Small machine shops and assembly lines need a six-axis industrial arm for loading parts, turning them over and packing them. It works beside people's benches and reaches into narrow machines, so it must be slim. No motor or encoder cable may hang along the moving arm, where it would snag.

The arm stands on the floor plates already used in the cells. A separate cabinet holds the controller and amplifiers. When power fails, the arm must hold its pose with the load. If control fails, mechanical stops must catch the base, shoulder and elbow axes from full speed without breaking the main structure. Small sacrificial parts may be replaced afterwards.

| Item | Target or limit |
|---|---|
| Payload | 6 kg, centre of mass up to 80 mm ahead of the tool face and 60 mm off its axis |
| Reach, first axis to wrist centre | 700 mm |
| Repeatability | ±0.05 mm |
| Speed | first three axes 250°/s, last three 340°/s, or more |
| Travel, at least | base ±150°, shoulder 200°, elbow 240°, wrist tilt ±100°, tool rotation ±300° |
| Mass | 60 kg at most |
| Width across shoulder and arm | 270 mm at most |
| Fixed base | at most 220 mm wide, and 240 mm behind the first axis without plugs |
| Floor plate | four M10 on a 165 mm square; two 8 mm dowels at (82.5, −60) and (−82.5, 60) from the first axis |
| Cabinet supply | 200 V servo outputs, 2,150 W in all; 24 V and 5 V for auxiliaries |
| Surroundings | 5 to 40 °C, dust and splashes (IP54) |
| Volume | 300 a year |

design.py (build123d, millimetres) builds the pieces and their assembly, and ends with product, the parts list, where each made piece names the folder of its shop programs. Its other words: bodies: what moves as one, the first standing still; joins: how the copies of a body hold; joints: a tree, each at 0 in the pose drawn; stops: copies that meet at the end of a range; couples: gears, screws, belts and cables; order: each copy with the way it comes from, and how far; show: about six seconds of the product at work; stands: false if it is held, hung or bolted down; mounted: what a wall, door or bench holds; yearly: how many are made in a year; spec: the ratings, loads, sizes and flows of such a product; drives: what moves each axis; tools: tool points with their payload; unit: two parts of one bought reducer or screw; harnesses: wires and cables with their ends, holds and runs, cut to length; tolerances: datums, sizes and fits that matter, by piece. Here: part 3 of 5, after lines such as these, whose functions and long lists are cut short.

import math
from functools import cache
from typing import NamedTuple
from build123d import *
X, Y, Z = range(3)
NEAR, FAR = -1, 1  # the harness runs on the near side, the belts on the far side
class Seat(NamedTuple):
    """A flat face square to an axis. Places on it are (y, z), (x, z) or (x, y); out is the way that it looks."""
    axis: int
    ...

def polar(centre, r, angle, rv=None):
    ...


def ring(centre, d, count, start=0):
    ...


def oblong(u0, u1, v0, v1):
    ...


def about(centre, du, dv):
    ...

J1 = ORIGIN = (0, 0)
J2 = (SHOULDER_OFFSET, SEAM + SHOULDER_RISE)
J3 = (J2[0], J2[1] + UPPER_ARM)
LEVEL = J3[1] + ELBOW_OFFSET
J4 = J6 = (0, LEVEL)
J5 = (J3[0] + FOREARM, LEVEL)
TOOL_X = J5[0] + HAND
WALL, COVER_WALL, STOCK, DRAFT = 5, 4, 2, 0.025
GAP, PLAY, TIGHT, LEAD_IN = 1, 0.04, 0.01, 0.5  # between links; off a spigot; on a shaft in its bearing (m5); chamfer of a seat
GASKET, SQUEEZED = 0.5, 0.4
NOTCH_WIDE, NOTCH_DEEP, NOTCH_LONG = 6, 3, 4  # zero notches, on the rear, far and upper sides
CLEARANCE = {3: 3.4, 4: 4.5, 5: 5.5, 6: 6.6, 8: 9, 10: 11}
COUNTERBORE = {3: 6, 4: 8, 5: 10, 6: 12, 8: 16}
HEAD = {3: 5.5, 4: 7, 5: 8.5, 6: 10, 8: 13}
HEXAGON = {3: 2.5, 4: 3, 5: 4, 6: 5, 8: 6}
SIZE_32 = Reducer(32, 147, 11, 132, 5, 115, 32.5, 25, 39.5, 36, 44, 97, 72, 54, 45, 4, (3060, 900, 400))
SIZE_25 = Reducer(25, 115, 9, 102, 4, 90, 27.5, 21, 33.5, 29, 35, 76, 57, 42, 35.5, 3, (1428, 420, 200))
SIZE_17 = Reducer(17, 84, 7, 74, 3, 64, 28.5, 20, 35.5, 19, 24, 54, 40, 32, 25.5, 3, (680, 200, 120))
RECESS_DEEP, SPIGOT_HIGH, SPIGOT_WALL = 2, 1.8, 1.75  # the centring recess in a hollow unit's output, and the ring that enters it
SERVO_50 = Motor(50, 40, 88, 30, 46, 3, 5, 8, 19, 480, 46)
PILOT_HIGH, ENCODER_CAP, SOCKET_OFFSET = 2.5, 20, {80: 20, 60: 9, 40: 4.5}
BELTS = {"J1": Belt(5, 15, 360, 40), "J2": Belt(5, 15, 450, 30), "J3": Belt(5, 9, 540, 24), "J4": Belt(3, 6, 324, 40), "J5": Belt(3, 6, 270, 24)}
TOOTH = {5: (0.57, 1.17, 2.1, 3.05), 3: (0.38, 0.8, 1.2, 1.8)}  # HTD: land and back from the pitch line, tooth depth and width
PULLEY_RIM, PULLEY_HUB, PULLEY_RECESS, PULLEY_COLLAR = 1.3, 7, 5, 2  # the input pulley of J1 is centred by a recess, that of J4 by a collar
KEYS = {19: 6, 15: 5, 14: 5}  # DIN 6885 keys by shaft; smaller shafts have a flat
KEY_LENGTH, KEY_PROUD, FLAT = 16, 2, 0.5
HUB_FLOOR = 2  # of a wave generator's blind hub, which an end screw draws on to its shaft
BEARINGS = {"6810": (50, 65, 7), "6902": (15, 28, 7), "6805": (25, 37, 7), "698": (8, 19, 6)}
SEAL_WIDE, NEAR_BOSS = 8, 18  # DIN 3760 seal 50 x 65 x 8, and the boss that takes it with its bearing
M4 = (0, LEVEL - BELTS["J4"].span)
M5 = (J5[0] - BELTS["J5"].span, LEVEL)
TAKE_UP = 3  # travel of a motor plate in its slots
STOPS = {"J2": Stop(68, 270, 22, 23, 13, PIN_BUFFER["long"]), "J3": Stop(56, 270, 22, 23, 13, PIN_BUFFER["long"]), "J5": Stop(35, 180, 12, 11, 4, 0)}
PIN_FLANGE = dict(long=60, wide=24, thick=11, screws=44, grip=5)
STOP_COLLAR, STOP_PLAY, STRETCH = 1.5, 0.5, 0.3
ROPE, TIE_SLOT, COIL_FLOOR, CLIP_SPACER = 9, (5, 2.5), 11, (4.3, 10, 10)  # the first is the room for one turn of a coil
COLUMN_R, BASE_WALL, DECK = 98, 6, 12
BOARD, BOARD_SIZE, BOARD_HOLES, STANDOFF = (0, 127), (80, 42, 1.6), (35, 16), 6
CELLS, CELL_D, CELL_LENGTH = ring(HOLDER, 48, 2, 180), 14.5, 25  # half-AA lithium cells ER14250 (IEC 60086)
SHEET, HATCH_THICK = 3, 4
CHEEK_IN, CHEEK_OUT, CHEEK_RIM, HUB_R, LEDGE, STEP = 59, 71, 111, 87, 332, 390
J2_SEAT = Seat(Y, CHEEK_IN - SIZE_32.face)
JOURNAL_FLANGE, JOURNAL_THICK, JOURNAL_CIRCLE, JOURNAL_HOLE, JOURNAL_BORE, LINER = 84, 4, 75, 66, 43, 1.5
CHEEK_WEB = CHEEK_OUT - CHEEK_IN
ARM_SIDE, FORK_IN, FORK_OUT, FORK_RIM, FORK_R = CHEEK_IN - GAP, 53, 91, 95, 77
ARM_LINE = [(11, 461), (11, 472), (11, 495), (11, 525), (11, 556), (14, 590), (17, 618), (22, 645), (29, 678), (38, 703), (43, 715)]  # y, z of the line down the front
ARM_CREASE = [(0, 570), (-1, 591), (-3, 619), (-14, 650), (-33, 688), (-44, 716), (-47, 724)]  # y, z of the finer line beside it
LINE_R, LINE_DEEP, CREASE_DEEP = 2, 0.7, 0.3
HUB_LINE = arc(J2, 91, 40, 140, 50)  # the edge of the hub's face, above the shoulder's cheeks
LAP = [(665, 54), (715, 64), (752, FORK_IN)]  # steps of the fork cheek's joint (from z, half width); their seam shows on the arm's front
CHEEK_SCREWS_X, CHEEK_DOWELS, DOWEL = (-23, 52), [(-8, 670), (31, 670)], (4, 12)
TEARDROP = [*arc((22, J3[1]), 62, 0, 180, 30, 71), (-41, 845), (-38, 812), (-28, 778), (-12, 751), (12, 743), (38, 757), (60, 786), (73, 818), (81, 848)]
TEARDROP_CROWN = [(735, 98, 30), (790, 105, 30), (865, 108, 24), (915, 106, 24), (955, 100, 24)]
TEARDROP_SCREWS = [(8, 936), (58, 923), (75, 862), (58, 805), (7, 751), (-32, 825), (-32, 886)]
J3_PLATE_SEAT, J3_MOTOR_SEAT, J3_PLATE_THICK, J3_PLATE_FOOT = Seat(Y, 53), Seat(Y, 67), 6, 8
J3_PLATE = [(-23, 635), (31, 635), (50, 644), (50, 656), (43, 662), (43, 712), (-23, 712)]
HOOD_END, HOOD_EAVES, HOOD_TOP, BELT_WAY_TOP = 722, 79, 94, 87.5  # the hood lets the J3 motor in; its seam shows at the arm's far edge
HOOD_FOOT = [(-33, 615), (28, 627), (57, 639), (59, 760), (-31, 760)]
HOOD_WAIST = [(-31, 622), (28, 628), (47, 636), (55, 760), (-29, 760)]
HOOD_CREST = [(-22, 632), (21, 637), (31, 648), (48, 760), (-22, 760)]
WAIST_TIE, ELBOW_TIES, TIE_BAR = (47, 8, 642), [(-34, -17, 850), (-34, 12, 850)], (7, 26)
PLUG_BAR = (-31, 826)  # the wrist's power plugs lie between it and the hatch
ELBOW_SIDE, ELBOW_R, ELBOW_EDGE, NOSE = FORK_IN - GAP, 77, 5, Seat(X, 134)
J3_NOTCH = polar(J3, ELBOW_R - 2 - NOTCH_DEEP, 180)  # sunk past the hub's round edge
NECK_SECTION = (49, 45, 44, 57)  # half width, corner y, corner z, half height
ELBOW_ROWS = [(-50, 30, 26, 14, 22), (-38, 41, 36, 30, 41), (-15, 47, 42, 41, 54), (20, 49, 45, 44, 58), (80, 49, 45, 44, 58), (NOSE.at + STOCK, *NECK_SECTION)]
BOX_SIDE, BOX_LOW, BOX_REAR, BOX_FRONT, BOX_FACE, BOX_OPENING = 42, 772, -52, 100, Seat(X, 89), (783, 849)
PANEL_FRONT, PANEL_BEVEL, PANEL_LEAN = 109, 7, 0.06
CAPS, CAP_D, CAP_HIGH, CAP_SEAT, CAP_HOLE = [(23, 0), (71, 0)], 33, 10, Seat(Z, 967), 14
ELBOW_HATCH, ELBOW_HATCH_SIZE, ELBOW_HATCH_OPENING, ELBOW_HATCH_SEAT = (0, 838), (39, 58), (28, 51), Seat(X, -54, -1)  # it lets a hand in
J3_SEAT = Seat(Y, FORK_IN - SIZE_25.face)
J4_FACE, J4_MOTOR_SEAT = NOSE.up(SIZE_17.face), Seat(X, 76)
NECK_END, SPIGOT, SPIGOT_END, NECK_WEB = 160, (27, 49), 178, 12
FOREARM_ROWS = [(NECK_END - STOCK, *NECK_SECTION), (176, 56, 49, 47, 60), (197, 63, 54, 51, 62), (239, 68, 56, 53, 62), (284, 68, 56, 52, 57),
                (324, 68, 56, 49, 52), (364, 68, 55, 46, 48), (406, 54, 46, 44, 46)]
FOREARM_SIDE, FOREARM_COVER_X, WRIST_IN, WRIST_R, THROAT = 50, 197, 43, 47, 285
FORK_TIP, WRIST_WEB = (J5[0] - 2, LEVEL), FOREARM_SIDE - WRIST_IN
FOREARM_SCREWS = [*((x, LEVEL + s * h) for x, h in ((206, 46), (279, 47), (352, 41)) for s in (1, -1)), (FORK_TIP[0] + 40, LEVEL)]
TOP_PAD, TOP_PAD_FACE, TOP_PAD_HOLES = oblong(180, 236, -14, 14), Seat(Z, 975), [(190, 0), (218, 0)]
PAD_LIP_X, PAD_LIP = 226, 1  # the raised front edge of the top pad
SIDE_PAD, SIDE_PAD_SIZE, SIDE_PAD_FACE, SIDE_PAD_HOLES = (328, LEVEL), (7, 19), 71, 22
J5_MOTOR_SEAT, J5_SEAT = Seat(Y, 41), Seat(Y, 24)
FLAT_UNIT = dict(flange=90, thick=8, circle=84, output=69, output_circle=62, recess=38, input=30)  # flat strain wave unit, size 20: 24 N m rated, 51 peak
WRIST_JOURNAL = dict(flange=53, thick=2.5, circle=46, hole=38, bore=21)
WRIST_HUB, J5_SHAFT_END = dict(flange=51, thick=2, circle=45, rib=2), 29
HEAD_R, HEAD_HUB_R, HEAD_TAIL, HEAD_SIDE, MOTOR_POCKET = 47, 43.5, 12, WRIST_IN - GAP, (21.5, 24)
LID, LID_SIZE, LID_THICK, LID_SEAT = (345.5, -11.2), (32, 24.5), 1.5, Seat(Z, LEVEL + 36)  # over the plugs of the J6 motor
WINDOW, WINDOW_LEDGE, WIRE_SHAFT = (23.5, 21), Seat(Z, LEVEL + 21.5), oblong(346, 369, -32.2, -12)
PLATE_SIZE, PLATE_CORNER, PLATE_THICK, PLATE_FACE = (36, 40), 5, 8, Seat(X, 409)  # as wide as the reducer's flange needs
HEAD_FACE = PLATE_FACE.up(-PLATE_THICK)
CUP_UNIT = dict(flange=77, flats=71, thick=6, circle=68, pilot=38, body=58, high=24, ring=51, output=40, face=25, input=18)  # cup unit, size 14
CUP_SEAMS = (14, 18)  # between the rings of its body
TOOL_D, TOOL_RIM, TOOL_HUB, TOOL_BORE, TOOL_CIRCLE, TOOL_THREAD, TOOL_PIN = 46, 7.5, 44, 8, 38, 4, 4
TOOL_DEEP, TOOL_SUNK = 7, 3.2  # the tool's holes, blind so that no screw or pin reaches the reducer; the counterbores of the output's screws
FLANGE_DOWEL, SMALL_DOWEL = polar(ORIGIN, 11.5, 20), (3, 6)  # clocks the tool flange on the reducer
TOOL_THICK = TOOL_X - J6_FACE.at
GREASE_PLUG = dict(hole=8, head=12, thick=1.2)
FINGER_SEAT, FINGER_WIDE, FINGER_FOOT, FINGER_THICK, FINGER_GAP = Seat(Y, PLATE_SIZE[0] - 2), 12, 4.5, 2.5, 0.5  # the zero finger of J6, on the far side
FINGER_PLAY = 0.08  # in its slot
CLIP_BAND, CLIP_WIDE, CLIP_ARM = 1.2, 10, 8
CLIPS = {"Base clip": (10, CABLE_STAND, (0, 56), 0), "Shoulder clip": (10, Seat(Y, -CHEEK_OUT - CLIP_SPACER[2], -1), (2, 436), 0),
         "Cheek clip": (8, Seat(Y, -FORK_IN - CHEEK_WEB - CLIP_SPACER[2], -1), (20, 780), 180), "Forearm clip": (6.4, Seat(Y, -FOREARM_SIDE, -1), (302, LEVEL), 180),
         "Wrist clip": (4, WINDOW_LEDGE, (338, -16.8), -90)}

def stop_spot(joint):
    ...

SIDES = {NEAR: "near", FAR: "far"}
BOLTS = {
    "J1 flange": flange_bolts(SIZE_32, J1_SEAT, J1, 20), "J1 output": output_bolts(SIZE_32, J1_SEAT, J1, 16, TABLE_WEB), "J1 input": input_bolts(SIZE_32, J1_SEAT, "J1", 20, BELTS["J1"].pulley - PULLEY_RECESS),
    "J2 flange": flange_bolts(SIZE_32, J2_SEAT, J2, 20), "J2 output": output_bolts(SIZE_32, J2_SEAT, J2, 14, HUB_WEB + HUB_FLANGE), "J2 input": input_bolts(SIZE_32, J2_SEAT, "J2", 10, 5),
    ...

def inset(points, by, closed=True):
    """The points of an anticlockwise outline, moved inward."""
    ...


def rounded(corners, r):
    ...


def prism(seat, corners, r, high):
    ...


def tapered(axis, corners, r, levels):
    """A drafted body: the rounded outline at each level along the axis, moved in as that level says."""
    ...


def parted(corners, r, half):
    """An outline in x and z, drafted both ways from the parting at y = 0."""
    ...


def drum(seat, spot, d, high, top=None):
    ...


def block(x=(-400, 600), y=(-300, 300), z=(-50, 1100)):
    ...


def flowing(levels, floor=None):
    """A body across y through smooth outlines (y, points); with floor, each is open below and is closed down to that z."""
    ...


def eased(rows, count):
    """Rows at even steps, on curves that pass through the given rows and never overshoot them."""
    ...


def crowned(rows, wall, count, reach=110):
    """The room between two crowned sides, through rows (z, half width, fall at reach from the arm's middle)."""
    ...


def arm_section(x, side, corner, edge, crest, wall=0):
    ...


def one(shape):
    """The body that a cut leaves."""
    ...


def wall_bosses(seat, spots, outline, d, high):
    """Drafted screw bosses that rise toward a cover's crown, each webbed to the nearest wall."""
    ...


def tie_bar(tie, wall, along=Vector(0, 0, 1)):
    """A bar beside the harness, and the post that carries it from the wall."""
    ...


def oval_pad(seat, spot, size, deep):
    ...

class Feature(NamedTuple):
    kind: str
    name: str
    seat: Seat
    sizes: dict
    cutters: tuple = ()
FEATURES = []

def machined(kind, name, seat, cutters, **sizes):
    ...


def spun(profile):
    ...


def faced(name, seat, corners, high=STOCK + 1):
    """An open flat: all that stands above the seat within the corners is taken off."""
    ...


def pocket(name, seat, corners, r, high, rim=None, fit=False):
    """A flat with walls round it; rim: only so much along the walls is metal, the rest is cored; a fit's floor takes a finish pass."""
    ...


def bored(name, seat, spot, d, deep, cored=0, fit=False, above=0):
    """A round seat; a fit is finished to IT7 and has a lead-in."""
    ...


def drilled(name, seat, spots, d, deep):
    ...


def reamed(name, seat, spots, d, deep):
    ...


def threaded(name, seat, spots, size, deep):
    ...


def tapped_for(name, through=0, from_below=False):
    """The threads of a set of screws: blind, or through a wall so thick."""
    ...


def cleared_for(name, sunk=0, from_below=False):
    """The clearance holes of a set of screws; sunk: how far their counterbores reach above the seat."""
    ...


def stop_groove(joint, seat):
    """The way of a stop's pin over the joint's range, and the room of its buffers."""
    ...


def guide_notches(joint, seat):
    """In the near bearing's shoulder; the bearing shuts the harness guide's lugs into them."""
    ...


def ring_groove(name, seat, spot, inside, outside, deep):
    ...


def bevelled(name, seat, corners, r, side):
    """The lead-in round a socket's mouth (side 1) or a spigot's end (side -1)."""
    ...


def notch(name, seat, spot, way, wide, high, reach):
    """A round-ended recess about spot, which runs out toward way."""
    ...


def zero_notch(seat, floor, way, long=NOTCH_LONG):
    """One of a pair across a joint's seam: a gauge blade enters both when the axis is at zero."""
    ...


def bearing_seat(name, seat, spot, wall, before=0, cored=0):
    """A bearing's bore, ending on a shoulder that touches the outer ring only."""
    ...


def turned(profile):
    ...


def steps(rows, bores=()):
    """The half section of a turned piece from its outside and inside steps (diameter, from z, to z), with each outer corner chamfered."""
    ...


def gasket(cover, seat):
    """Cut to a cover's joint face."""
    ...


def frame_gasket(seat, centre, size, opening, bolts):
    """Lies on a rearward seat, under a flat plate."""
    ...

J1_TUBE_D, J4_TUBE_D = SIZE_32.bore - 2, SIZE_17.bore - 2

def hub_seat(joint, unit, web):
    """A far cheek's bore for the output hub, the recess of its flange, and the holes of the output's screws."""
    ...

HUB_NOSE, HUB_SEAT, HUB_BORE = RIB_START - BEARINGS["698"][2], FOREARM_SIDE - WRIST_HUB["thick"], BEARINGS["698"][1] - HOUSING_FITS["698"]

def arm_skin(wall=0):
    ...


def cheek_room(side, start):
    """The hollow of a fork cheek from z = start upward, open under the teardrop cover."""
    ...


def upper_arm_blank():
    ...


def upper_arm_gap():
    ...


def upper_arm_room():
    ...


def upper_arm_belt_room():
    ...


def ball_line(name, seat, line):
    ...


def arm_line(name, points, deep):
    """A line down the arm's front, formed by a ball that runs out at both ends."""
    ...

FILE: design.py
def make_upper_arm():
    far, near, web = Seat(Y, ARM_SIDE), Seat(Y, -ARM_SIDE, -1), Seat(Y, FORK_IN + CHEEK_WEB)
    with BuildPart() as arm:
        add(upper_arm_blank())
        for hollow in (upper_arm_gap(), upper_arm_room(), upper_arm_belt_room()):
            add(hollow, mode=Mode.SUBTRACT)
        faced("joint of the teardrop cover", Seat(Y, FORK_OUT), oblong(-48, 90, HOOD_END - 4, 952), 4)
        pocket("far side", far, oblong(-82, 118, 430, HOOD_END), 10.5, STOCK + 1)
        pocket("end of the hood", far.up(STOCK), oblong(-50, 76, HOOD_END - 22, HOOD_END), 10.5, FORK_OUT - ARM_SIDE - STOCK)
        bored("room for the flange", far, J2, SIZE_32.flange + 1, ARM_SIDE - J2_SEAT.at, SIZE_32.body - 2 * STOCK)
        bored("seat of the reducer", J2_SEAT, J2, SIZE_32.body, DECK + 1, SIZE_32.body - 2 * STOCK, fit=True)
        pocket("seat of the motor plate", J3_PLATE_SEAT, inset(J3_PLATE, -TAKE_UP / 2), 6.5, ARM_SIDE - J3_PLATE_SEAT.at, rim=20)
        bored("web", web.up(STOCK), J3, 74, STOCK, above=1)
        hub_seat("J3", SIZE_25, web)
        zero_notch(far, polar(J2, HUB_R - NOTCH_DEEP, 180), 180)
        tapped_for("J2 flange", DECK)
        tapped_for("J3 plate", 11)
        tapped_for("hood")
        tapped_for("far elbow cover", 11)
        pocket("upper step", Seat(Y, -LAP[1][1], -1), oblong(-50, 76, LAP[1][0] - 8, LAP[2][0] + 4), 10.5, STOCK + 1, fit=True)
        pocket("near side", near, oblong(-82, 118, 430, LAP[0][0] + 12), 10.5, STOCK + 1)
        pocket("lower step", Seat(Y, -LAP[0][1], -1), oblong(-50, 76, LAP[0][0], LAP[1][0]), 10.5, 11, fit=True)
        pocket("end of the lap", Seat(Y, -48, -1), oblong(-50, 78, LAP[2][0], LAP[2][0] + 22), 10.5, 17, rim=3)
        bored("seat of the J3 output", Seat(Y, FORK_IN - 1.5, -1), J3, SIZE_25.output + 12, 1.5, above=1)
        bearing_seat("6810", near, J2, NEAR_BOSS, SEAL_WIDE, 57)
        guide_notches("J2", near)
        stop_groove("J2", near)
        zero_notch(Seat(Y, FORK_IN, -1), J3_NOTCH, 180)
        tapped_for("cheek low")
        tapped_for("cheek high", 16)
        reamed("dowels", Seat(Y, -LAP[0][1], -1), CHEEK_DOWELS, DOWEL[0], DOWEL[1] / 2)
        arm_line("line down the front", ARM_LINE, LINE_DEEP)
        arm_line("fine line beside it", ARM_CREASE, CREASE_DEEP)
        for seat in (far, near):
            ball_line("edge of the hub's face", seat, Edge.make_three_point_arc(*(seat.point(*p, LINE_R - LINE_DEEP) for p in HUB_LINE)))
    return arm.part


@cache
def fork_cheek_blank():
    return one(arm_skin() & prism(Seat(X, -150), [(-FORK_IN + 1.5, LAP[0][0] - 2), (-FORK_IN + 1.5, 1000), (-120, 1000), (-120, LAP[0][0])], 0, 300))


PIN_PAD = about(stop_spot("J3"), PIN_FLANGE["long"] / 2 + 2, PIN_FLANGE["wide"] / 2 + 2)


@cache
def fork_cheek_room():
    cable_way = prism(Seat(X, 4), [(-50, 688), (-50, 748), (-59.5, 748), (-59.5, 768), (-80, 768), (-80, 726), (-66, 688)], 3, 37)
    inside, (x, z) = Seat(Y, -FORK_IN, -1), CLIPS["Cheek clip"][2]
    bosses = prism(inside, about((x - 6, z), 14, 8), 4, CHEEK_WEB + STOCK), prism(inside, inset(PIN_PAD, 1), 7.5, CHEEK_WEB + STOCK)
    rib = prism(inside, about(stop_spot("J3"), 75, 20), 0, CHEEK_WEB - 1)  # carries the stop's pad to both walls
    return one(one(cheek_room(NEAR, LAP[2][0] + 6).fuse(cable_way)).cut(*bosses, rib))


def make_fork_cheek():
    web, clip = Seat(Y, -FORK_IN - CHEEK_WEB, -1), CLIPS["Cheek clip"][2]
    with BuildPart() as cheek:
        add(fork_cheek_blank())
        add(fork_cheek_room(), mode=Mode.SUBTRACT)
        faced("inside", Seat(Y, -FORK_IN), oblong(-62, 98, LAP[0][0] - 4, 955))
        pocket("lower step", Seat(Y, -LAP[0][1]), oblong(-50, 76, LAP[0][0] - 14, LAP[1][0] + 2), 10.5, 1, fit=True)
        pocket("upper step", Seat(Y, -LAP[1][1]), oblong(-50, 78, LAP[1][0] - 0.3, LAP[2][0] + 0.3), 10.5, 11, fit=True)
        pocket("lower edge", Seat(Y, -67), oblong(-50, 76, LAP[0][0] - 22, LAP[0][0] + 0.3), 10.5, 13, rim=3)
        reamed("dowels", Seat(Y, -LAP[0][1]), CHEEK_DOWELS, DOWEL[0], 14)
        faced("joint of the teardrop cover", Seat(Y, -FORK_OUT, -1), oblong(-48, 90, 735, 952), 4)
        bored("web", web.up(STOCK), J3, JOURNAL_FLANGE + 1, STOCK, above=1)
        bored("hole of the journal", web, J3, JOURNAL_HOLE, CHEEK_WEB + 0.5)
        pocket("pad of the stop", web, PIN_PAD, 8.5, STOCK + 1)
        bored("seat of the stop", web, stop_spot("J3"), STOPS["J3"].pin, CHEEK_WEB + 0.5, fit=True)
        threaded("J3 stop screws", web.back(CHEEK_WEB), BOLTS["J3 stop"].spots, BOLTS["J3 stop"].size, CHEEK_WEB + STOCK + 2.5)
        pocket("seat of the clip", web, about((clip[0] - 6, clip[1]), 16, 10), 5.5, STOCK + 1)
        tapped_for("J3 journal", CHEEK_WEB, from_below=True)
        tapped_for("Cheek clip", CHEEK_WEB, from_below=True)
        tapped_for("near elbow cover", 11)
        for name, below in (("cheek low", 22), ("cheek high", 10)):
            for x, z in BOLTS[name].spots:
                pocket("notch for a screw", BOLTS[name].seat, oblong(*sorted((x - math.copysign(9, x), x + math.copysign(22, x))), z - below, z + 10), 8.5, 14)
        cleared_for("cheek low", from_below=True)
        cleared_for("cheek high")
    return cheek.part


def teardrop(side, wall, start):
    return one(flowing([(side * y, inset(TEARDROP, wall + 0.1 * (y - FORK_OUT))) for y in (start, 112)]) & crowned(TEARDROP_CROWN, wall, 8))


@cache
def elbow_cover_blank(side):
    body = teardrop(side, 0, FORK_OUT - 1.5)
    return body.fillet(2.5, max(body.faces(), key=lambda f: side * f.center(CenterOf.MASS).Y).edges())


@cache
def elbow_cover_room(side):
    return one(teardrop(side, COVER_WALL, FORK_OUT - 2).cut(*wall_bosses(Seat(Y, side * FORK_OUT, side), TEARDROP_SCREWS, TEARDROP, 14, 20)))


def elbow_cover(side):
    with BuildPart() as cover:
        add(elbow_cover_blank(side))
        add(elbow_cover_room(side), mode=Mode.SUBTRACT)
        faced("joint", Seat(Y, side * (FORK_OUT + SQUEEZED), -side), oblong(-44, 87, 740, 949))
        cleared_for(f"{SIDES[side]} elbow cover", 8)
    return cover.part


@cache
def make_near_elbow_cover():
    return elbow_cover(NEAR)


def make_far_elbow_cover():
    return elbow_cover(FAR)


def make_elbow_gasket():
    return gasket(make_near_elbow_cover(), Seat(Y, -FORK_OUT, -1))


def hood(wall, start, end):
    levels = ((start, inset(HOOD_FOOT, wall), 7), (ARM_SIDE + 10 - wall / 2, inset(HOOD_FOOT, wall + 0.5), 7), (HOOD_EAVES - wall / 2, inset(HOOD_WAIST, wall), 9), (HOOD_TOP - wall, inset(HOOD_CREST, wall), 12))
    return one(Solid.make_loft([rounded([(x, y, z) for x, z in points], r) for y, points, r in levels], ruled=True) & block(z=(0, end)))


@cache
def motor_hood_blank():
    return hood(0, ARM_SIDE - STOCK, HOOD_END + 1.5)


@cache
def motor_hood_room():
    rib = prism(Seat(X, -50), [(BELT_WAY_TOP, HOOD_END - 5), (HOOD_TOP, HOOD_END - 8), (HOOD_TOP, 760), (BELT_WAY_TOP, 760)], 0, 120)
    return one(hood(COVER_WALL, ARM_SIDE - STOCK - 0.5, HOOD_END + 2).cut(rib, *wall_bosses(Seat(Y, ARM_SIDE), BOLTS["hood"].spots, HOOD_FOOT, 12, 36)))


def make_motor_hood():  # over the J3 motor's pulley
    with BuildPart() as cover:
        add(motor_hood_blank())
        add(motor_hood_room(), mode=Mode.SUBTRACT)
        faced("joint", Seat(Y, ARM_SIDE, -1), oblong(-36, 60, 608, HOOD_END + 3))
        faced("upper edge", Seat(Z, HOOD_END - 0.3), oblong(-36, 62, ARM_SIDE - 3, HOOD_TOP + 2))
        for x, z in BOLTS["hood"].spots:
            pocket("notch for a screw", BOLTS["hood"].seat, oblong(*sorted((x - math.copysign(4, x), x + math.copysign(14, x))), z - 4.5, z + (12 if z > HOOD_END - 8 else 4.5)), 4.4, HOOD_TOP - BOLTS["hood"].seat.at)
        cleared_for("hood", from_below=True)
    return cover.part


# ======== Elbow

def panel(low, high, bevels, start):
    """The raised, bevelled front of the motor box from z = low to high; bevels: how far its lower and upper edges draw in."""
    front = lambda z: PANEL_FRONT + PANEL_LEAN * (z - BOX_OPENING[1])
    rows = ((lambda z: start, BOX_SIDE + 0.1, low - 0.4, high + 0.4), (lambda z: front(z) - PANEL_BEVEL, BOX_SIDE - 0.4, low, high), (front, BOX_SIDE - PANEL_BEVEL, low + bevels[0], high - bevels[1]))
    return Solid.make_loft([rounded([(x(z), y, z) for y, z in oblong(-half, half, z0, z1)], 1.5) for x, half, z0, z1 in rows], ruled=True)


def elbow_nose(wall):
    return Solid.make_loft([arm_section(x + wall * (k == 0), *row, wall) for k, (x, *row) in enumerate(eased(ELBOW_ROWS, 16))])


@cache
def elbow_housing_blank():
    half = ELBOW_SIDE + STOCK
    hub = spun([(0, -half), (ELBOW_R - 1, -half), (ELBOW_R + 0.5, 0), (ELBOW_R - 1, half), (0, half)]).moved(Seat(Y, 0).place(J3))
    hub = hub.fillet(ELBOW_EDGE, [e for e in hub.edges().filter_by(GeomType.CIRCLE) if abs(e.center().Y) > 1])
    hub = one(hub - prism(ELBOW_HATCH_SEAT.up(STOCK), about((0, J3[1]), ELBOW_HATCH_SIZE[0] - 1, ELBOW_R), 0, 10))  # flat under the hatch
    box = parted(oblong(BOX_REAR, BOX_FRONT, BOX_LOW + 1, 880), 6, BOX_SIDE)
    brow = one(panel(830, 868, (1, 13), 96) & block(y=(-BOX_SIDE + 0.6, BOX_SIDE - 0.6)))
    bosses = [drum(CAP_SEAT.up(-12), spot, CAP_D + 2, 12 + STOCK, CAP_D) for spot in CAPS]
    hatch_pad = parted(about((ELBOW_HATCH_SEAT.at + 10, ELBOW_HATCH[1]), 10 + STOCK, ELBOW_HATCH_SIZE[1]), 1.5, ELBOW_HATCH_SIZE[0])
    return one(hub.fuse(elbow_nose(0), box, brow, hatch_pad, *bosses))


@cache
def elbow_housing_room():
    inner, near = BOX_SIDE - WALL - 1, Seat(Y, -ELBOW_SIDE)
    hub = drum(near.up(6), J3, 2 * (ELBOW_R - 6), 80)
    nose = one(elbow_nose(WALL) & block(x=(-100, NOSE.at - 11)))
    box = prism(Seat(Y, -inner), oblong(BOX_REAR + WALL, 84, BOX_LOW + 7, 885), 4, 2 * inner)
    mouth = prism(J4_MOTOR_SEAT.up(STOCK), oblong(-inner + 1, inner - 1, BOX_OPENING[0] + STOCK, BOX_OPENING[1] - 6), 4, 36)
    belt_way = prism(Seat(Z, 830), oblong(80, 102, -26, 26), 4, 50)
    hatch_frame = prism(ELBOW_HATCH_SEAT.up(-7.5), inset(about(ELBOW_HATCH, *ELBOW_HATCH_SIZE), -8), 0, 20)
    room = hub.fuse(nose, box, mouth, belt_way).cut(drum(J3_SEAT.up(-10), J3, SIZE_25.flange + 11, 40), drum(near, J3, 2 * ELBOW_R, NEAR_BOSS),
                                                   *tie_bar(ELBOW_TIES[0], near), *tie_bar(ELBOW_TIES[1], J3_SEAT.back()), drum(Seat(Y, 0), PLUG_BAR, TIE_BAR[0], BOX_SIDE), hatch_frame,
                                                   *(block((62, J4_MOTOR_SEAT.at + STOCK), (s * 23, s * 50), (770, M4[1] + 18)) for s in SIDES))
    return one(one(room).fuse(drum(near.up(-8), J3, 57, 30), drum(Seat(Y, 10), J3, SIZE_25.body - 2 * STOCK, 30), drum(J3_SEAT.up(STOCK), J3, SIZE_25.flange - 3, 26),
                              drum(NOSE.up(-15), J4, SIZE_17.body - 2 * STOCK, 22), prism(ELBOW_HATCH_SEAT.up(-10), about(ELBOW_HATCH, *ELBOW_HATCH_OPENING), 6, 20),
                              *(drum(CAP_SEAT.up(-12), spot, CAP_HOLE - 2 * STOCK, 20) for spot in CAPS)))


def make_elbow_housing():
    far, near = Seat(Y, ELBOW_SIDE), Seat(Y, -ELBOW_SIDE, -1)
    with BuildPart() as housing:
        add(elbow_housing_blank())
        add(elbow_housing_room(), mode=Mode.SUBTRACT)
        for seat in (far, near):
            faced("side of the hub", seat, about(J3, ELBOW_R + 1, ELBOW_R + 1))
        bored("room for the flange", far, J3, SIZE_25.flange + 1, ELBOW_SIDE - J3_SEAT.at, SIZE_25.body - 2 * STOCK)
        bored("seat of the J3 reducer", J3_SEAT, J3, SIZE_25.body, 11, SIZE_25.body - 2 * STOCK, fit=True)
        tapped_for("J3 flange", 10)
        bearing_seat("6810", near, J3, NEAR_BOSS, SEAL_WIDE, 57)
        guide_notches("J3", near)
        stop_groove("J3", near)
        zero_notch(far, J3_NOTCH, 180)
        faced("nose", NOSE, about(J4, 51, 59))
        zero_notch(NOSE, (NECK_SECTION[0] - NOTCH_DEEP, LEVEL), 0)
        bored("seat of the J4 reducer", NOSE, J4, SIZE_17.body, 12, SIZE_17.body - 2 * STOCK, fit=True)
        tapped_for("J4 flange", 11)
        pocket("seat of the box cover", BOX_FACE, oblong(-54, 54, *BOX_OPENING), 8.5, 21, rim=22)
        pocket("seat of the motor plate", J4_MOTOR_SEAT, about(M4, 36.5, 22.5), 6.5, BOX_FACE.at - J4_MOTOR_SEAT.at, rim=15)
        tapped_for("J4 plate")
        for spot in CAPS:
            faced("seat of a cap", CAP_SEAT, about(spot, 18, 18))
            bored("service port", CAP_SEAT, spot, CAP_HOLE, 12)
        tapped_for("cap", 8)
        for spot in BOLTS["box cover"].spots:
            notch("notch for a screw", BOLTS["box cover"].seat, spot, 0, 11, 8, 14)
        cleared_for("box cover")
        pocket("seat of the hatch", ELBOW_HATCH_SEAT, about(ELBOW_HATCH, ELBOW_HATCH_SIZE[0] + 2, ELBOW_R), 10.5, STOCK + 4)
        tapped_for("hatch", 7.5)
    return housing.part


def make_elbow_hatch():  # over both ties, and the plugs of the J4 motor and of the wrist harness
    with BuildPart() as hatch:
        with BuildSketch(Plane.YZ.offset(ELBOW_HATCH_SEAT.up(SQUEEZED).at)):
            with Locations(ELBOW_HATCH):
                RectangleRounded(2 * ELBOW_HATCH_SIZE[0], 2 * ELBOW_HATCH_SIZE[1], 6)
            with Locations(*BOLTS["hatch"].spots):
                Circle(CLEARANCE[4] / 2, mode=Mode.SUBTRACT)
        extrude(amount=-SHEET)
    return hatch.part


def make_hatch_gasket():
    return frame_gasket(ELBOW_HATCH_SEAT, ELBOW_HATCH, ELBOW_HATCH_SIZE, ELBOW_HATCH_OPENING, BOLTS["hatch"])


@cache
def box_cover_blank():
    return panel(BOX_OPENING[0] - STOCK, BOX_OPENING[1] + STOCK, (4, 0.5), BOX_FACE.at - STOCK)


@cache
def box_cover_room():
    return tapered(X, oblong(-27, 27, BOX_OPENING[0] - 8, BOX_OPENING[1] + 8), 3, [(BOX_FACE.at - STOCK - 0.5, 0), (101.2, 2)])


def make_box_cover():
    with BuildPart() as cover:
        add(box_cover_blank())
        add(box_cover_room(), mode=Mode.SUBTRACT)
        faced("joint", BOX_FACE.back(), oblong(-44, 44, 778, 854))
        faced("upper edge", Seat(Z, BOX_OPENING[1] - 0.2), oblong(86, 112, -44, 44))
        faced("lower edge", Seat(Z, BOX_OPENING[0], -1), oblong(86, 112, -44, 44))
        tapped_for("box cover")
    return cover.part


CAP = steps([(CAP_HOLE - 0.2, -4, 0), (CAP_D, 0, CAP_HIGH)])


def make_cap():
    bolts = BOLTS["cap"]
    seat, spots = Seat(Z, bolts.grip), [(x - CAPS[0][0], y) for x, y in bolts.spots[:2]]
    with BuildPart() as cap:
        add(turned(CAP))
        machined("counterbore", "screws", seat, [drum(seat, s, COUNTERBORE[3], 4) for s in spots], spots=spots, d=COUNTERBORE[3], high=4)
        drilled("screws", seat, spots, CLEARANCE[3], bolts.grip + 0.5)
    return cap.part


# ======== Forearm

def profiled(name, seat, outline, deep):
    """An outside wall, milled all round from the seat down: the body that it leaves."""
    FEATURES.append(Feature("profile", name, seat, dict(outline=outline, deep=deep)))
    return Solid.extrude(Face(outline), seat.normal * -deep)


def make_forearm_neck():
    rear, front, tip, spigot = NOSE.back(-0.6), Seat(X, SPIGOT_END), J4_FACE.back(SPIGOT_HIGH), inset(about(J4, *SPIGOT), PLAY / 2)
    with BuildPart() as neck:
        add(profiled("outside", rear, arm_section(rear.at, *NECK_SECTION), NECK_END - rear.at))
        add(profiled("spigot", front, rounded([front.point(*c) for c in spigot], 7), SPIGOT_END - NECK_END))
        bevelled("spigot", front, spigot, 7, -1)
        zero_notch(rear, (NECK_SECTION[0] - NOTCH_DEEP, LEVEL), 0)
        bored("room for the flange", rear, J4, SIZE_17.flange + 2, 11)
        bored("room for the reducer", rear.up(-11), J4, SIZE_17.body + 2, tip.at - rear.at - 11)
        ring_groove("seat of the output, round its pilot", tip, J4, SIZE_17.recess - PLAY, SIZE_17.body + 2, SPIGOT_HIGH)
        bored("room for the input shaft", tip, J4, SIZE_17.recess - 2 * SPIGOT_WALL, SPIGOT_HIGH + 1.5)
        bored("room for the screws", front, J4, 48, SPIGOT_END - J4_FACE.at - NECK_WEB)
        drilled("way of the guide tube", J4_FACE.up(NECK_WEB), [J4], J4_TUBE_D, NECK_WEB + 0.5)
        cleared_for("J4 output")
        tapped_for("J4 tube")
        for word in SIDES.values():
            tapped_for(f"{word} forearm root")
    return neck.part


@cache
def forearm_skin(wall=0):
    body = Solid.make_loft([arm_section(*row, wall) for row in eased(FOREARM_ROWS, 16)])
    wires = []
    for y, r in ((-75, WRIST_R - 5), (-WRIST_IN + 4, WRIST_R + 0.5), (0, WRIST_R + 2), (WRIST_IN - 4, WRIST_R + 0.5), (75, WRIST_R - 5)):
        tip = [polar(FORK_TIP, r - wall, a) for a in (-75, 0, 75)]
        p = [Vector(x, y, z) for x, z in (*tip, polar(tip[2], 250, 165), polar(tip[0], 250, 195))]
        wires.append(Wire([Edge.make_three_point_arc(*p[:3]), *(Edge.make_line(p[i], p[j]) for i, j in ((2, 3), (3, 4), (4, 0)))]))
    return one(body & Solid.make_loft(wires, ruled=True))


@cache
def forearm_blank():
    side = FOREARM_SIDE + STOCK
    notches = [prism(Seat(Z, 800), [(FOREARM_COVER_X + 2, s * side), (420, s * side), (420, s * 90), (FOREARM_COVER_X, s * 90)], 0, 200) for s in SIDES]
    return one(one(forearm_skin().cut(*notches)).fuse(tapered(Z, TOP_PAD, 3, [(960, -0.5), (TOP_PAD_FACE.at + PAD_LIP + STOCK, 0)])))


@cache
def forearm_gap():
    half = [(THROAT, WRIST_IN), (305, WRIST_IN), (307, WRIST_IN - 1.5), (420, WRIST_IN - 1.5)]
    return prism(Seat(Z, LEVEL - 80), [*((x, -y) for x, y in half), *half[::-1]], 0, 160)


@cache
def forearm_room():
    room = one(forearm_skin(WALL) & block((SPIGOT_END + 5, THROAT - WALL), (-43, 43)))
    room = room.cut(*(block((M5[0] - 18, 294), (30, 60), (LEVEL + s * 23, LEVEL + s * 70)) for s in SIDES), block((174, 230), (-8, 8), (TOP_PAD_FACE.at - 14, 990)))
    near = prism(Seat(Y, -58), oblong(FOREARM_COVER_X + 8, THROAT - 6, LEVEL - 39, LEVEL + 39), 10, 20)
    far = prism(Seat(Y, 25), oblong(FOREARM_COVER_X + 8, THROAT - 6, LEVEL - 22.5, LEVEL + 22.5), 4, 33)
    socket = prism(Seat(X, NECK_END - 8), about(J4, SPIGOT[0] - STOCK, SPIGOT[1] - STOCK), 6, 40)
    return one(one(room).fuse(near, far, socket))


def make_forearm():
    root, far, near = Seat(X, NECK_END, -1), Seat(Y, FOREARM_SIDE), Seat(Y, -FOREARM_SIDE, -1)
    web, deep = WRIST_WEB, SPIGOT_END - NECK_END + 1
    with BuildPart() as forearm:
        add(forearm_blank())
        add(forearm_gap(), mode=Mode.SUBTRACT)
        add(forearm_room(), mode=Mode.SUBTRACT)
        for seat in (far, near):
            pocket("joint of the cover", seat, oblong(FOREARM_COVER_X, 412, LEVEL - 68, LEVEL + 68), 10.5, STOCK + 1)
            pocket("end of the cover", seat.up(STOCK), oblong(FOREARM_COVER_X, FOREARM_COVER_X + 22, LEVEL - 68, LEVEL + 68), 10.5, 13)
        faced("root", root, about(J4, 68, 60))
        pocket("socket of the neck", root.up(-deep), about(J4, *SPIGOT), 6.5, deep, rim=3)
        bevelled("socket of the neck", root, about(J4, *SPIGOT), 6.5, 1)
        for side, word in SIDES.items():
            pocket("inside of the fork", Seat(X, 305), about((side * (WRIST_IN - 11), LEVEL), 11, 68), 10.5, 98, rim=2)
            tapped_for(f"{word} forearm cover", web + STOCK)
            for x, z in BOLTS[f"{word} forearm root"].spots:
                notch("notch for a screw", BOLTS[f"{word} forearm root"].seat, (x, z), math.copysign(90, z - LEVEL), 13, 12, 22)
            cleared_for(f"{word} forearm root")
        pocket("seat of the motor plate", J5_MOTOR_SEAT, about(M5, 22.5, 36), 6.5, FOREARM_SIDE - J5_MOTOR_SEAT.at)
        tapped_for("J5 plate", 11)
        bored("recess of the output hub", far, J5, WRIST_HUB["flange"] + 1, WRIST_HUB["thick"])
        bored("seat of the output hub", Seat(Y, HUB_SEAT), J5, FLAT_UNIT["recess"], web, fit=True)
        tapped_for("J5 hub", web - WRIST_HUB["thick"])
        cleared_for("J5 output", 3.5)
        bored("hole of the journal", near, J5, WRIST_JOURNAL["hole"], web + 2)
        bored("seat of the stop", near, stop_spot("J5"), STOPS["J5"].pin, web + 2, fit=True)
        zero_notch(Seat(Z, LEVEL + HEAD_R + 2), (J5[0], WRIST_IN + NOTCH_LONG), -90)
        tapped_for("J5 journal", web + STOCK)
        tapped_for("Forearm clip", web)
        faced("lip of the top pad", TOP_PAD_FACE.up(PAD_LIP), inset(TOP_PAD, -2))
        pocket("top pad", TOP_PAD_FACE, [(min(x, PAD_LIP_X), y) for x, y in inset(TOP_PAD, -10)], 8.5, PAD_LIP + 1)
        threaded("top pad", TOP_PAD_FACE, TOP_PAD_HOLES, 5, 9)
    return forearm.part


@cache
def forearm_cover_blank():
    shell = one(forearm_skin() & prism(Seat(Z, 800), [(FOREARM_COVER_X - 2, 1.5 - FOREARM_SIDE), (FOREARM_COVER_X, -90), (420, -90), (420, 1.5 - FOREARM_SIDE)], 0, 200))
    return one(shell.fuse(oval_pad(Seat(Y, -SIDE_PAD_FACE, -1), SIDE_PAD, SIDE_PAD_SIZE, 8)))


@cache
def forearm_cover_room():
    room = one(forearm_skin(3.5) & prism(Seat(Z, 800), [(FOREARM_COVER_X + 4.5, 2 - FOREARM_SIDE), (FOREARM_COVER_X + 6, -90), (420, -90), (420, 2 - FOREARM_SIDE)], 0, 200))
    return one(room.cut(*wall_bosses(Seat(Y, -FOREARM_SIDE, -1), FOREARM_SCREWS, oblong(104, 399, LEVEL - 53, LEVEL + 53), 12, 22)))

@cache
def make_forearm_cover():
    joint = Seat(Y, -FOREARM_SIDE - SQUEEZED)
    with BuildPart() as cover:
        add(forearm_cover_blank())
        add(forearm_cover_room(), mode=Mode.SUBTRACT)
        faced("joint", joint, oblong(FOREARM_COVER_X - 4, 404, LEVEL - 58, LEVEL + 58))
        faced("rear edge", Seat(X, FOREARM_COVER_X + 0.3, -1), oblong(-68, -46, LEVEL - 58, LEVEL + 58))
        cleared_for("near forearm cover", 9)
        threaded("pad", Seat(Y, -SIDE_PAD_FACE, -1), ring(SIDE_PAD, SIDE_PAD_HOLES, 2, 90), 3, 9)
    return cover.part


def make_forearm_gasket():
    return gasket(make_forearm_cover(), Seat(Y, -FOREARM_SIDE, -1))


# ======== Wrist

def head_outline(y):
    """The barrel about J5 with its tail over the motor's end, and the square nose that carries the plate."""
    x, half = J5[0] + math.sqrt(HEAD_R ** 2 - PLATE_SIZE[1] ** 2), PLATE_SIZE[1]
    upper = [(HEAD_FACE.at, half), (x, half), polar((J5[0], 0), HEAD_R, 75), (J5[0], HEAD_R), (J5[0] - HEAD_TAIL, HEAD_R)]
    p = [Vector(u, y, LEVEL + v) for u, v in (*upper, (J5[0] - HEAD_TAIL - HEAD_R, 0), *((u, -v) for u, v in upper[::-1]))]
    face = Face(Wire([*(Edge.make_three_point_arc(*p[k:k + 3]) for k in (1, 4, 7)), *(Edge.make_line(p[k - 1], p[k]) for k in (0, 1, 4, 7, 10))]))
    return face.fillet_2d(12, [v for v in face.vertices() if abs(v.X - x) < 0.01]).outer_wire()


def make_wrist_head():
    far, near, deep = Seat(Y, HEAD_SIDE), Seat(Y, -HEAD_SIDE, -1), SERVO_50.length + 5
    with BuildPart() as head:
        for seat, hub in ((far, HEAD_R - 0.5), (near, HEAD_HUB_R)):
            add(profiled("outside", Seat(Y, seat.out * PLATE_SIZE[0], seat.out), head_outline(seat.out * PLATE_SIZE[0]), PLATE_SIZE[0]))
            add(profiled("hub", seat, Wire.make_circle(hub, Plane(seat.place(J5))), HEAD_SIDE - PLATE_SIZE[0]))
        bored("seat of the reducer", far, J5, FLAT_UNIT["flange"], HEAD_SIDE - J5_SEAT.at, fit=True)
        tapped_for("J5 flange")
        drilled("way to the end screw", J5_SEAT, [J5], GREASE_PLUG["hole"], 4)
        bearing_seat("6805", near, J5, HEAD_SIDE - MOTOR_POCKET[0] + 1)
        stop_groove("J5", near)
        pocket("room for the motor", HEAD_FACE.up(-deep), about(J6, *MOTOR_POCKET), 10.5, deep)
        tapped_for("wrist plate")
        pocket("seat of the lid", LID_SEAT, about((LID[0] - 4, LID[1]), LID_SIZE[0] + 4.5, LID_SIZE[1] + 0.5), 4.5, LEVEL + HEAD_R - LID_SEAT.at)
        pocket("window", WINDOW_LEDGE, about(LID, *WINDOW), 5.5, LID_SEAT.at - WINDOW_LEDGE.at)
        pocket("way of the wires", WINDOW_LEDGE.up(-14), WIRE_SHAFT, 5.5, 14)
        tapped_for("wrist lid")
        tapped_for("Wrist clip")
        zero_notch(Seat(Z, LEVEL + HEAD_R + 1), (J5[0], HEAD_SIDE - NOTCH_LONG), 90)
    return head.part


def make_wrist_lid():
    with BuildPart() as lid:
        with BuildSketch(Plane.XY.offset(LID_SEAT.at)):
            with Locations(LID):
                RectangleRounded(2 * LID_SIZE[0], 2 * LID_SIZE[1], 4.5)
            with Locations(*BOLTS["wrist lid"].spots):
                Circle(CLEARANCE[3] / 2, mode=Mode.SUBTRACT)
        extrude(amount=LID_THICK)
    return lid.part


def make_wrist_plate():
    with BuildPart() as plate:
        add(profiled("outside", PLATE_FACE, rounded([PLATE_FACE.point(*c) for c in about(J6, *PLATE_SIZE)], PLATE_CORNER), PLATE_THICK))
        bored("pilot of the reducer", PLATE_FACE, J6, CUP_UNIT["pilot"], 3, fit=True)
        bored("pilot of the motor", PLATE_FACE.up(-3), J6, SERVO_50.pilot, PLATE_THICK - 2.5, fit=True)
        cleared_for("wrist plate")
        pocket("slot of the zero finger", FINGER_SEAT, about(BOLTS["J6 finger"].spots[0], PLATE_THICK + 2, FINGER_WIDE / 2), 4.5, PLATE_SIZE[0] - FINGER_SEAT.at)
        tapped_for("J6 finger")
        tapped_for("J6 flange", PLATE_THICK)
        threaded("motor screws", PLATE_FACE, BOLTS["J6 motor"].spots, 3, PLATE_THICK + 1)
    return plate.part


def make_zero_finger():  # keyed into the wrist plate, it reaches over the J6 reducer and sets its notch against the tool flange's
    top, tip, end, spot = FINGER_SEAT.up(FINGER_FOOT), Seat(Y, TOOL_HUB / 2 + FINGER_GAP, -1), TOOL_X - TOOL_RIM - FINGER_GAP, BOLTS["J6 finger"].spots[0]
    flange_end, over_body = PLATE_FACE.at + CUP_UNIT["thick"] + FINGER_GAP, CUP_UNIT["body"] / 2 + 1 + FINGER_GAP
    across = lambda x0, x1: oblong(x0, x1, LEVEL - FINGER_WIDE, LEVEL + FINGER_WIDE)
    outline = oblong(HEAD_FACE.at + 0.2, end, *(spot[1] + s * (FINGER_WIDE - FINGER_PLAY) / 2 for s in SIDES))
    with BuildPart() as finger:
        add(profiled("outside", tip, rounded([tip.point(*c) for c in outline], LEAD_IN), top.at - tip.at))
        pocket("room for the reducer", Seat(Y, over_body, -1), across(HEAD_FACE.at - 2, end - FINGER_THICK), 5.5, over_body - tip.at)
        pocket("foot", FINGER_SEAT.back(), across(HEAD_FACE.at - 2, flange_end), 5.5, FINGER_SEAT.at - over_body)
        pocket("room for its flange", Seat(Y, PLATE_SIZE[0], -1), across(PLATE_FACE.at - 0.2, flange_end), 2.9, PLATE_SIZE[0] - FINGER_SEAT.at)
        notch("zero notch", Seat(Y, FINGER_SEAT.at, -1), (end - NOTCH_LONG / 2, LEVEL), 0, NOTCH_WIDE, FINGER_SEAT.at - tip.at, NOTCH_WIDE)
        pocket("back", Seat(Y, over_body + FINGER_THICK), across(flange_end + FINGER_FOOT, end + 2), 5.5, top.at - over_body - FINGER_THICK)
        cleared_for("J6 finger", from_below=True)
    return finger.part


TOOL_HUB_HIGH = TOOL_THICK - TOOL_RIM
TOOL_FLANGE = steps([(14 - PLAY, -2.5, 0), (TOOL_HUB, 0, TOOL_HUB_HIGH), (TOOL_D, TOOL_HUB_HIGH, TOOL_THICK)], [(TOOL_BORE - 0.2, -2.5, TOOL_THICK)])


def make_tool_flange():
    bolts = BOLTS["tool flange"]
    seat, spots = Seat(Z, bolts.grip), [(y, z - LEVEL) for y, z in bolts.spots]
    face, (pin, *threads) = Seat(Z, TOOL_THICK), ring(ORIGIN, TOOL_CIRCLE, 6, 85)
    with BuildPart() as flange:
        add(turned(TOOL_FLANGE))
        machined("counterbore", "output screws", seat, [drum(seat, s, COUNTERBORE[3], 4) for s in spots], spots=spots, d=COUNTERBORE[3], high=4)
        drilled("output screws", seat, spots, CLEARANCE[3], bolts.grip + 0.5)
        threaded("threads for the tool", face, threads, TOOL_THREAD, TOOL_DEEP)
        reamed("H7 hole that clocks the tool", face, [pin], TOOL_PIN, TOOL_DEEP)
        reamed("H7 hole that centres the tool", face, [ORIGIN], TOOL_BORE, TOOL_THICK + 3)
        reamed("dowel", Seat(Z, 0, -1), [FLANGE_DOWEL], SMALL_DOWEL[0], SMALL_DOWEL[1] / 2)
        zero_notch(Seat(Z, 0, -1), (TOOL_D / 2 - NOTCH_DEEP, 0), 0, TOOL_HUB_HIGH + NOTCH_LONG)
    return flange.part


# ======== Bought parts

UP = (Align.CENTER, Align.CENTER, Align.MIN)


def make_screw(size, length):
    with BuildPart() as screw:
        add(turned([(0, -length), (0.38 * size, -length), (size / 2, 0.12 * size - length), (size / 2, 0), (HEAD[size] / 2, 0), (HEAD[size] / 2, 0.9 * size), (0.45 * HEAD[size], size), (0, size)]))
        with BuildSketch(Plane.XY.offset(size)):
            RegularPolygon(HEXAGON[size] / 2, 6, major_radius=False)
        extrude(amount=-0.55 * size, mode=Mode.SUBTRACT)
    return screw.part


def make_set_screw(size, length):
    with BuildPart() as screw:
        add(turned([(0, -length), (0.38 * size, -length), (size / 2, 0.12 * size - length), (size / 2, 0), (0, 0)]))
        with BuildSketch():
            RegularPolygon(size / 4, 6, major_radius=False)
        extrude(amount=-size / 2, mode=Mode.SUBTRACT)
    return screw.part


def make_dowel(d, length):
    return turned(steps([(d, 0, length)]))


def make_washer(bore, outside, thick):  # a lock washer is drawn without its teeth
    return turned(oblong(bore / 2, outside / 2, 0, thick))


def make_clip_spacer():
    bore, outside, high = CLIP_SPACER
    return turned(steps([(outside, 0, high)], [(bore, 0, high)]))


def make_grease_plug():
    """Shuts the J5 gear's grease room; the J6 motor, just behind its head, keeps it in."""
    hole, head, thick = GREASE_PLUG.values()
    return turned(steps([(hole + STRETCH, MOTOR_POCKET[0] - J5_SEAT.at, 0), (head, 0, thick)]))


def make_key():
    with BuildPart() as key:
        with BuildSketch():
            SlotOverall(KEY_LENGTH, KEYS[15])
        extrude(amount=KEYS[15])
    return key.part


def make_board_pillar():
    with BuildPart() as standoff:
        with BuildSketch():
            RegularPolygon(2.75, 6, major_radius=False)
        extrude(amount=STANDOFF)
        with Locations((0, 0, -6)):
            Cylinder(1.5, 6, align=UP)
        with Locations((0, 0, STANDOFF)):
            Hole(1.5, 4.5)
    return standoff.part


def make_inner_ring(name):
    d, outside, wide = BEARINGS[name]
    return turned(steps([(d + 0.32 * (outside - d), 0, wide)], [(d, 0, wide)]))


def make_outer_ring(name):
    """With its balls and seals."""
    d, outside, wide = BEARINGS[name]
    lip, land = d + 0.32 * (outside - d) + 0.1, outside - 0.3 * (outside - d)
    return turned(steps([(outside, 0, wide)], [(land, 0, 0.3), (lip, 0.3, wide - 0.3), (land, wide - 0.3, wide)]))


def make_lip_seal(shaft, bore, wide):
    r, outside = shaft / 2, bore / 2
    return turned([(r, 0.6), (r + 1.2, 0.6), (r + 2, wide - 1.5), (outside - 1.5, wide - 1.5), (outside - 1.5, 0), (outside, 0), (outside, wide), (r + 1, wide), (r, wide / 5)])


def make_reducer_housing(unit):
    with BuildPart() as case:
        add(turned(steps([(unit.body, -unit.depth, 0), (unit.flange, 0, unit.thick), (unit.body, unit.thick, unit.face - 1)],
                         [(unit.shaft + 0.1, -unit.depth, 2), (unit.output + 0.1, 2, unit.face - 1)])))
        with Locations((0, 0, unit.thick)):
            with PolarLocations(unit.circle / 2, 12):
                Hole(CLEARANCE[unit.screw] / 2, unit.thick)
    return case.part


def make_reducer_output(unit):
    with BuildPart() as disc:
        add(turned(steps([(unit.output, 2.05, unit.face)], [(unit.shaft + 0.9, 2.05, unit.face - RECESS_DEEP), (unit.recess, unit.face - RECESS_DEEP, unit.face)])))
        with Locations((0, 0, unit.face)):
            with PolarLocations(unit.output_circle / 2, 12):
                Hole(unit.screw / 2, 1.6 * unit.screw)
    return disc.part


def make_reducer_input(unit):
    top = unit.face - 0.5
    with BuildPart() as shaft:
        add(turned(steps([(unit.input, -unit.tail, -unit.depth - 0.05), (unit.shaft, -unit.depth - 0.05, top)], [(unit.bore, -unit.tail, top)])))
        with Locations((0, 0, -unit.tail)):
            with PolarLocations(unit.input_circle / 2, 6):
                Cylinder(unit.input_screw / 2, 1.6 * unit.input_screw, align=UP, mode=Mode.SUBTRACT)
    return shaft.part


FLAT_HIGH, FLAT_RECESS = WRIST_IN - J5_SEAT.at, HUB_NOSE - 0.5 - J5_SEAT.at


def make_flat_unit_housing():
    with BuildPart() as case:
        add(turned(steps([(FLAT_UNIT["flange"], 0, FLAT_UNIT["thick"])], [(FLAT_UNIT["input"] + 0.9, 0, 2), (FLAT_UNIT["output"] + 0.1, 2, FLAT_UNIT["thick"])])))
        with PolarLocations(FLAT_UNIT["circle"] / 2, 12, 15):
            Hole(CLEARANCE[3] / 2)
    return case.part


def make_flat_unit_output():
    with BuildPart() as disc:
        add(turned(steps([(FLAT_UNIT["output"], 2.05, FLAT_HIGH)], [(FLAT_UNIT["input"] + 0.1, 2.05, FLAT_RECESS), (FLAT_UNIT["recess"], FLAT_RECESS, FLAT_HIGH)])))
        with Locations((0, 0, FLAT_HIGH)):
            with PolarLocations(FLAT_UNIT["output_circle"] / 2, 8, 22.5):
                Hole(1.5, 6)
    return disc.part


def wave_generator(d, closed, floor, mouth):
    """Its blind hub takes an 8 mm shaft with a flat, from z = mouth to z = floor; the end screw is sunk in the closed end."""
    way = math.copysign(1, mouth - floor)
    with BuildPart() as hub:
        with BuildSketch(Plane.XY.offset(closed)):
            Circle(d / 2)
            Circle(CLEARANCE[3] / 2, mode=Mode.SUBTRACT)
        extrude(amount=mouth - closed)
        with BuildSketch(Plane.XY.offset(floor)):
            Circle(4)
            with Locations((4 - FLAT + 1, 0)):
                Rectangle(2, 6, mode=Mode.SUBTRACT)
        extrude(amount=mouth - floor, mode=Mode.SUBTRACT)
        with BuildSketch(Plane.XY.offset(closed)):
            Circle(3.5)
        extrude(amount=floor - way * HUB_FLOOR - closed, mode=Mode.SUBTRACT)
    return hub.part


def make_flat_unit_input():
    return wave_generator(FLAT_UNIT["input"], 1, J5_SHAFT_END - J5_SEAT.at, FLAT_RECESS - 0.2)


def make_cup_unit_housing():
    u = CUP_UNIT
    with BuildPart() as case:
        add(turned(steps([(u["pilot"], -2.5, 0), (u["flange"], 0, u["thick"]), (u["body"] + 2, u["thick"], u["thick"] + 4), (u["body"], u["thick"] + 4, u["high"])],
                         [(u["input"] + 0.1, -2.5, 17), (u["output"] + 0.1, 17, u["high"])])))
        Box(u["flats"], 100, 100, mode=Mode.INTERSECT)
        with Locations(*((0, 0, z) for z in CUP_SEAMS)):
            add(spun([(u["body"] / 2 - 0.3, 0), (u["body"] / 2 + 0.3, -0.6), (u["body"] / 2 + 0.3, 0.6)]), mode=Mode.SUBTRACT)
        with Locations((0, 0, u["thick"])):
            with PolarLocations(u["circle"] / 2, 8, 22.5):
                Hole(CLEARANCE[4] / 2, u["thick"])
            with PolarLocations(u["circle"] / 2 - 1, 8):  # jacking holes
                Hole(1.5, u["thick"])
        with Locations(*((y, z - LEVEL, u["high"]) for y, z in BOLTS["J6 ring"].spots)):
            Hole(1.5, 9)
    return case.part


def make_cup_unit_output():
    u = CUP_UNIT
    with BuildPart() as disc:
        add(turned(steps([(u["output"], 17.05, u["face"])])))
        with Locations((0, 0, u["face"])):
            Hole(7, 3)
            with Locations(FLANGE_DOWEL):
                Hole(SMALL_DOWEL[0] / 2, SMALL_DOWEL[1] / 2 + 1)
        with Locations(*((y, z - LEVEL, u["face"]) for y, z in BOLTS["tool flange"].spots)):
            Hole(1.5, 7)
    return disc.part


def make_cup_unit_input():
    return wave_generator(CUP_UNIT["input"], 16.5, SERVO_50.reach - PLATE_THICK, -2)


SOCKETS = {"power": ("Micro-Fit 2x3", (10.3, 7.3, 6.5), 1), "encoder": ("JST GH 6", (9.2, 4.6, 3.5), -1)}


def socket_plane(motor, kind):
    y = SOCKETS[kind][2] * SOCKET_OFFSET[motor.frame]
    if motor.side_sockets:
        return Plane(((0.4 if motor.side_sockets > motor.length - ENCODER_CAP else 0.5) * motor.frame, y, -motor.side_sockets), (0, 0, 1), (1, 0, 0))
    return Plane((0, y, -motor.length), (1, 0, 0), (0, 0, -1))


def rotor_profile(motor, gap=0):
    r, core, rear = motor.shaft / 2 + gap, motor.frame / 4 + 8 * gap, -0.55 * motor.length
    return [(0, rear - 12 - gap), (r, rear - 12 - gap), (r, rear - gap), (core, rear - gap), (core, gap - 12), (r, gap - 12), (r, motor.reach - LEAD_IN), (r - LEAD_IN, motor.reach), (0, motor.reach)]


def make_motor(motor):
    """Stator, brake and encoder in their case; the flange is on z = 0."""
    cap = motor.length - ENCODER_CAP
    with BuildPart() as case:
        with BuildSketch():
            RectangleRounded(motor.frame, motor.frame, 0.14 * motor.frame - (1.6 if motor.frame == 40 else 0))
        extrude(amount=-cap)
        with BuildSketch(Plane.XY.offset(-motor.flange)):  # flutes for the screws
            with PolarLocations(motor.circle / 2 + 5, 4, 45):
                SlotCenterToCenter(10, HEAD[motor.screw] + 2)
        extrude(amount=-cap, mode=Mode.SUBTRACT)
        add(turned(steps([(0.75 * motor.frame, -motor.length, -cap + 1)])))
        if motor.side_sockets > cap:
            with Locations((0.2 * motor.frame, 0, -motor.side_sockets)):
                Box(0.4 * motor.frame, 30, 16)
        with PolarLocations(motor.circle / 2, 4, 45):
            Hole(CLEARANCE[motor.screw] / 2, motor.flange)
        Cylinder(motor.pilot / 2, PILOT_HIGH, align=UP)
        add(turned(rotor_profile(motor, 0.05)), mode=Mode.SUBTRACT)
        for kind, (_, (u, v, deep), _) in SOCKETS.items():
            with Locations(socket_plane(motor, kind)):
                Box(u, v, 2 * deep, mode=Mode.SUBTRACT)
    return case.part


def make_rotor(motor):
    with BuildPart() as rotor:
        add(turned(rotor_profile(motor)))
        if motor.shaft in KEYS:
            with BuildSketch(Plane.YZ):
                with Locations((0, (motor.reach + 3) / 2)):
                    SlotOverall(motor.reach - 5, KEYS[motor.shaft], 90)
            extrude(amount=motor.shaft / 2 + KEY_PROUD)
        else:
            with Locations((motor.shaft / 2 - FLAT + 1, 0, 4)):
                Box(2, motor.shaft, motor.reach, align=UP, mode=Mode.SUBTRACT)
            with Locations((0, 0, motor.reach)):
                Hole(1.5, 7)
    return rotor.part


def pulley_hub(bore):
    """Only the pulleys on the input shafts of J2 and J3 have a hub; in the others the set screw lies between the teeth."""
    return PULLEY_HUB if bore == BEARINGS["6902"][0] else 0


def make_pulley(joint, bore, unit=None, flanged=False):
    """An HTD pulley, its middle on z = 0; with unit, bored and drilled for that reducer's hollow input.
    One of each pair is flanged, so that the belt slides off the other: the motor's, but at J1 the reducer's."""
    belt = BELTS[joint]
    (land, _, deep, wide), half, hub = TOOTH[belt.pitch], belt.pulley / 2, pulley_hub(bore)
    tip = belt.radius - land
    groove = [(tip, -0.6 * wide), (tip - deep, -0.33 * wide), (tip - deep, 0.33 * wide), (tip, 0.6 * wide)]
    with BuildPart() as pulley:
        with BuildSketch():
            Polygon(*(polar(ORIGIN, r, 360 * k / belt.teeth + math.degrees(s / belt.radius)) for k in range(belt.teeth) for r, s in groove), align=None)
        extrude(amount=half, both=True)
        if flanged:
            with Locations((0, 0, -half), (0, 0, half - PULLEY_RIM)):
                Cylinder(round(belt.radius + 1.8), PULLEY_RIM, align=UP)
        if hub:
            with Locations((0, 0, -half - hub)):
                Cylinder(bore / 2 + 8, hub, align=UP)
        Hole(bore / 2)
        if unit:
            with Locations((0, 0, half)):
                if joint == "J1":
                    Hole(unit.input / 2, PULLEY_RECESS)
                else:
                    add(spun(oblong(unit.input / 2, unit.input / 2 + 1.5, 0, PULLEY_COLLAR)))
            with PolarLocations(unit.input_circle / 2, 6):
                Hole(CLEARANCE[unit.input_screw] / 2)
        else:
            if bore in KEYS:
                Box(bore / 2 + KEY_PROUD + 0.3, KEYS[bore], 60, align=(Align.MIN, Align.CENTER, Align.CENTER), mode=Mode.SUBTRACT)
            size, _, z, _ = set_screw(joint, bore)
            with Locations(Plane((0, 0, z), z_dir=(1, 0, 0))):
                Cylinder(size / 2, belt.radius + 2, align=UP, mode=Mode.SUBTRACT)
    return pulley.part


def set_screw(joint, bore):
    """A pulley's set screw: thread, length, z, and the radius at which it bears on key or flat."""
    z = -(BELTS[joint].pulley + PULLEY_HUB) / 2 if pulley_hub(bore) else 0
    return (4, 6, z, bore / 2 + KEY_PROUD) if bore in KEYS else (3, 5, z, bore / 2 - FLAT)


def make_belt(belt):
    """Round a pulley at the origin and one at x = span."""
    land, back, deep, wide = TOOTH[belt.pitch]
    quarter = math.pi * belt.radius / 2

    def along(s, h):
        laps, s = divmod(s + quarter, belt.length / 2)
        x, y = polar(ORIGIN, belt.radius + h, 90 + math.degrees(s / belt.radius)) if s < 2 * quarter else (s - 2 * quarter, -belt.radius - h)
        return (belt.span - x, -y) if laps % 2 else (x, y)

    tooth = [(-0.57 * wide, -land), (-0.27 * wide, 0.15 - land - deep), (0.27 * wide, 0.15 - land - deep), (0.57 * wide, -land)]
    with BuildPart() as loop:
        with BuildSketch():
            with Locations((belt.span / 2, 0)):
                SlotCenterToCenter(belt.span, 2 * (belt.radius + back))
            Polygon(*(along(k * belt.pitch + s, h) for k in range(belt.length // belt.pitch) for s, h in tooth), align=None, mode=Mode.SUBTRACT)
        extrude(amount=belt.wide / 2, both=True)
    return loop.part


def make_clip(d):
    """A nylon P-clip, closed: the bundle runs along y, the screw stands toward x."""
    middle, screw = (0, d / 2 + CLIP_BAND), d / 2 + CLIP_ARM
    with BuildPart() as clip:
        with BuildSketch(Plane.XZ):
            Rectangle(screw + 4.5, 2 * CLIP_BAND, align=Align.MIN)
            with Locations(middle):
                Circle(d / 2 + CLIP_BAND)
                Circle(d / 2, mode=Mode.SUBTRACT)
        extrude(amount=CLIP_WIDE / 2, both=True)
        with Locations((screw, 0)):
            Hole(2.2)
    return clip.part


def make_cell():
    return turned(steps([(CELL_D, -CELL_LENGTH / 2, CELL_LENGTH / 2)]))


INSERT_DEEP = 12
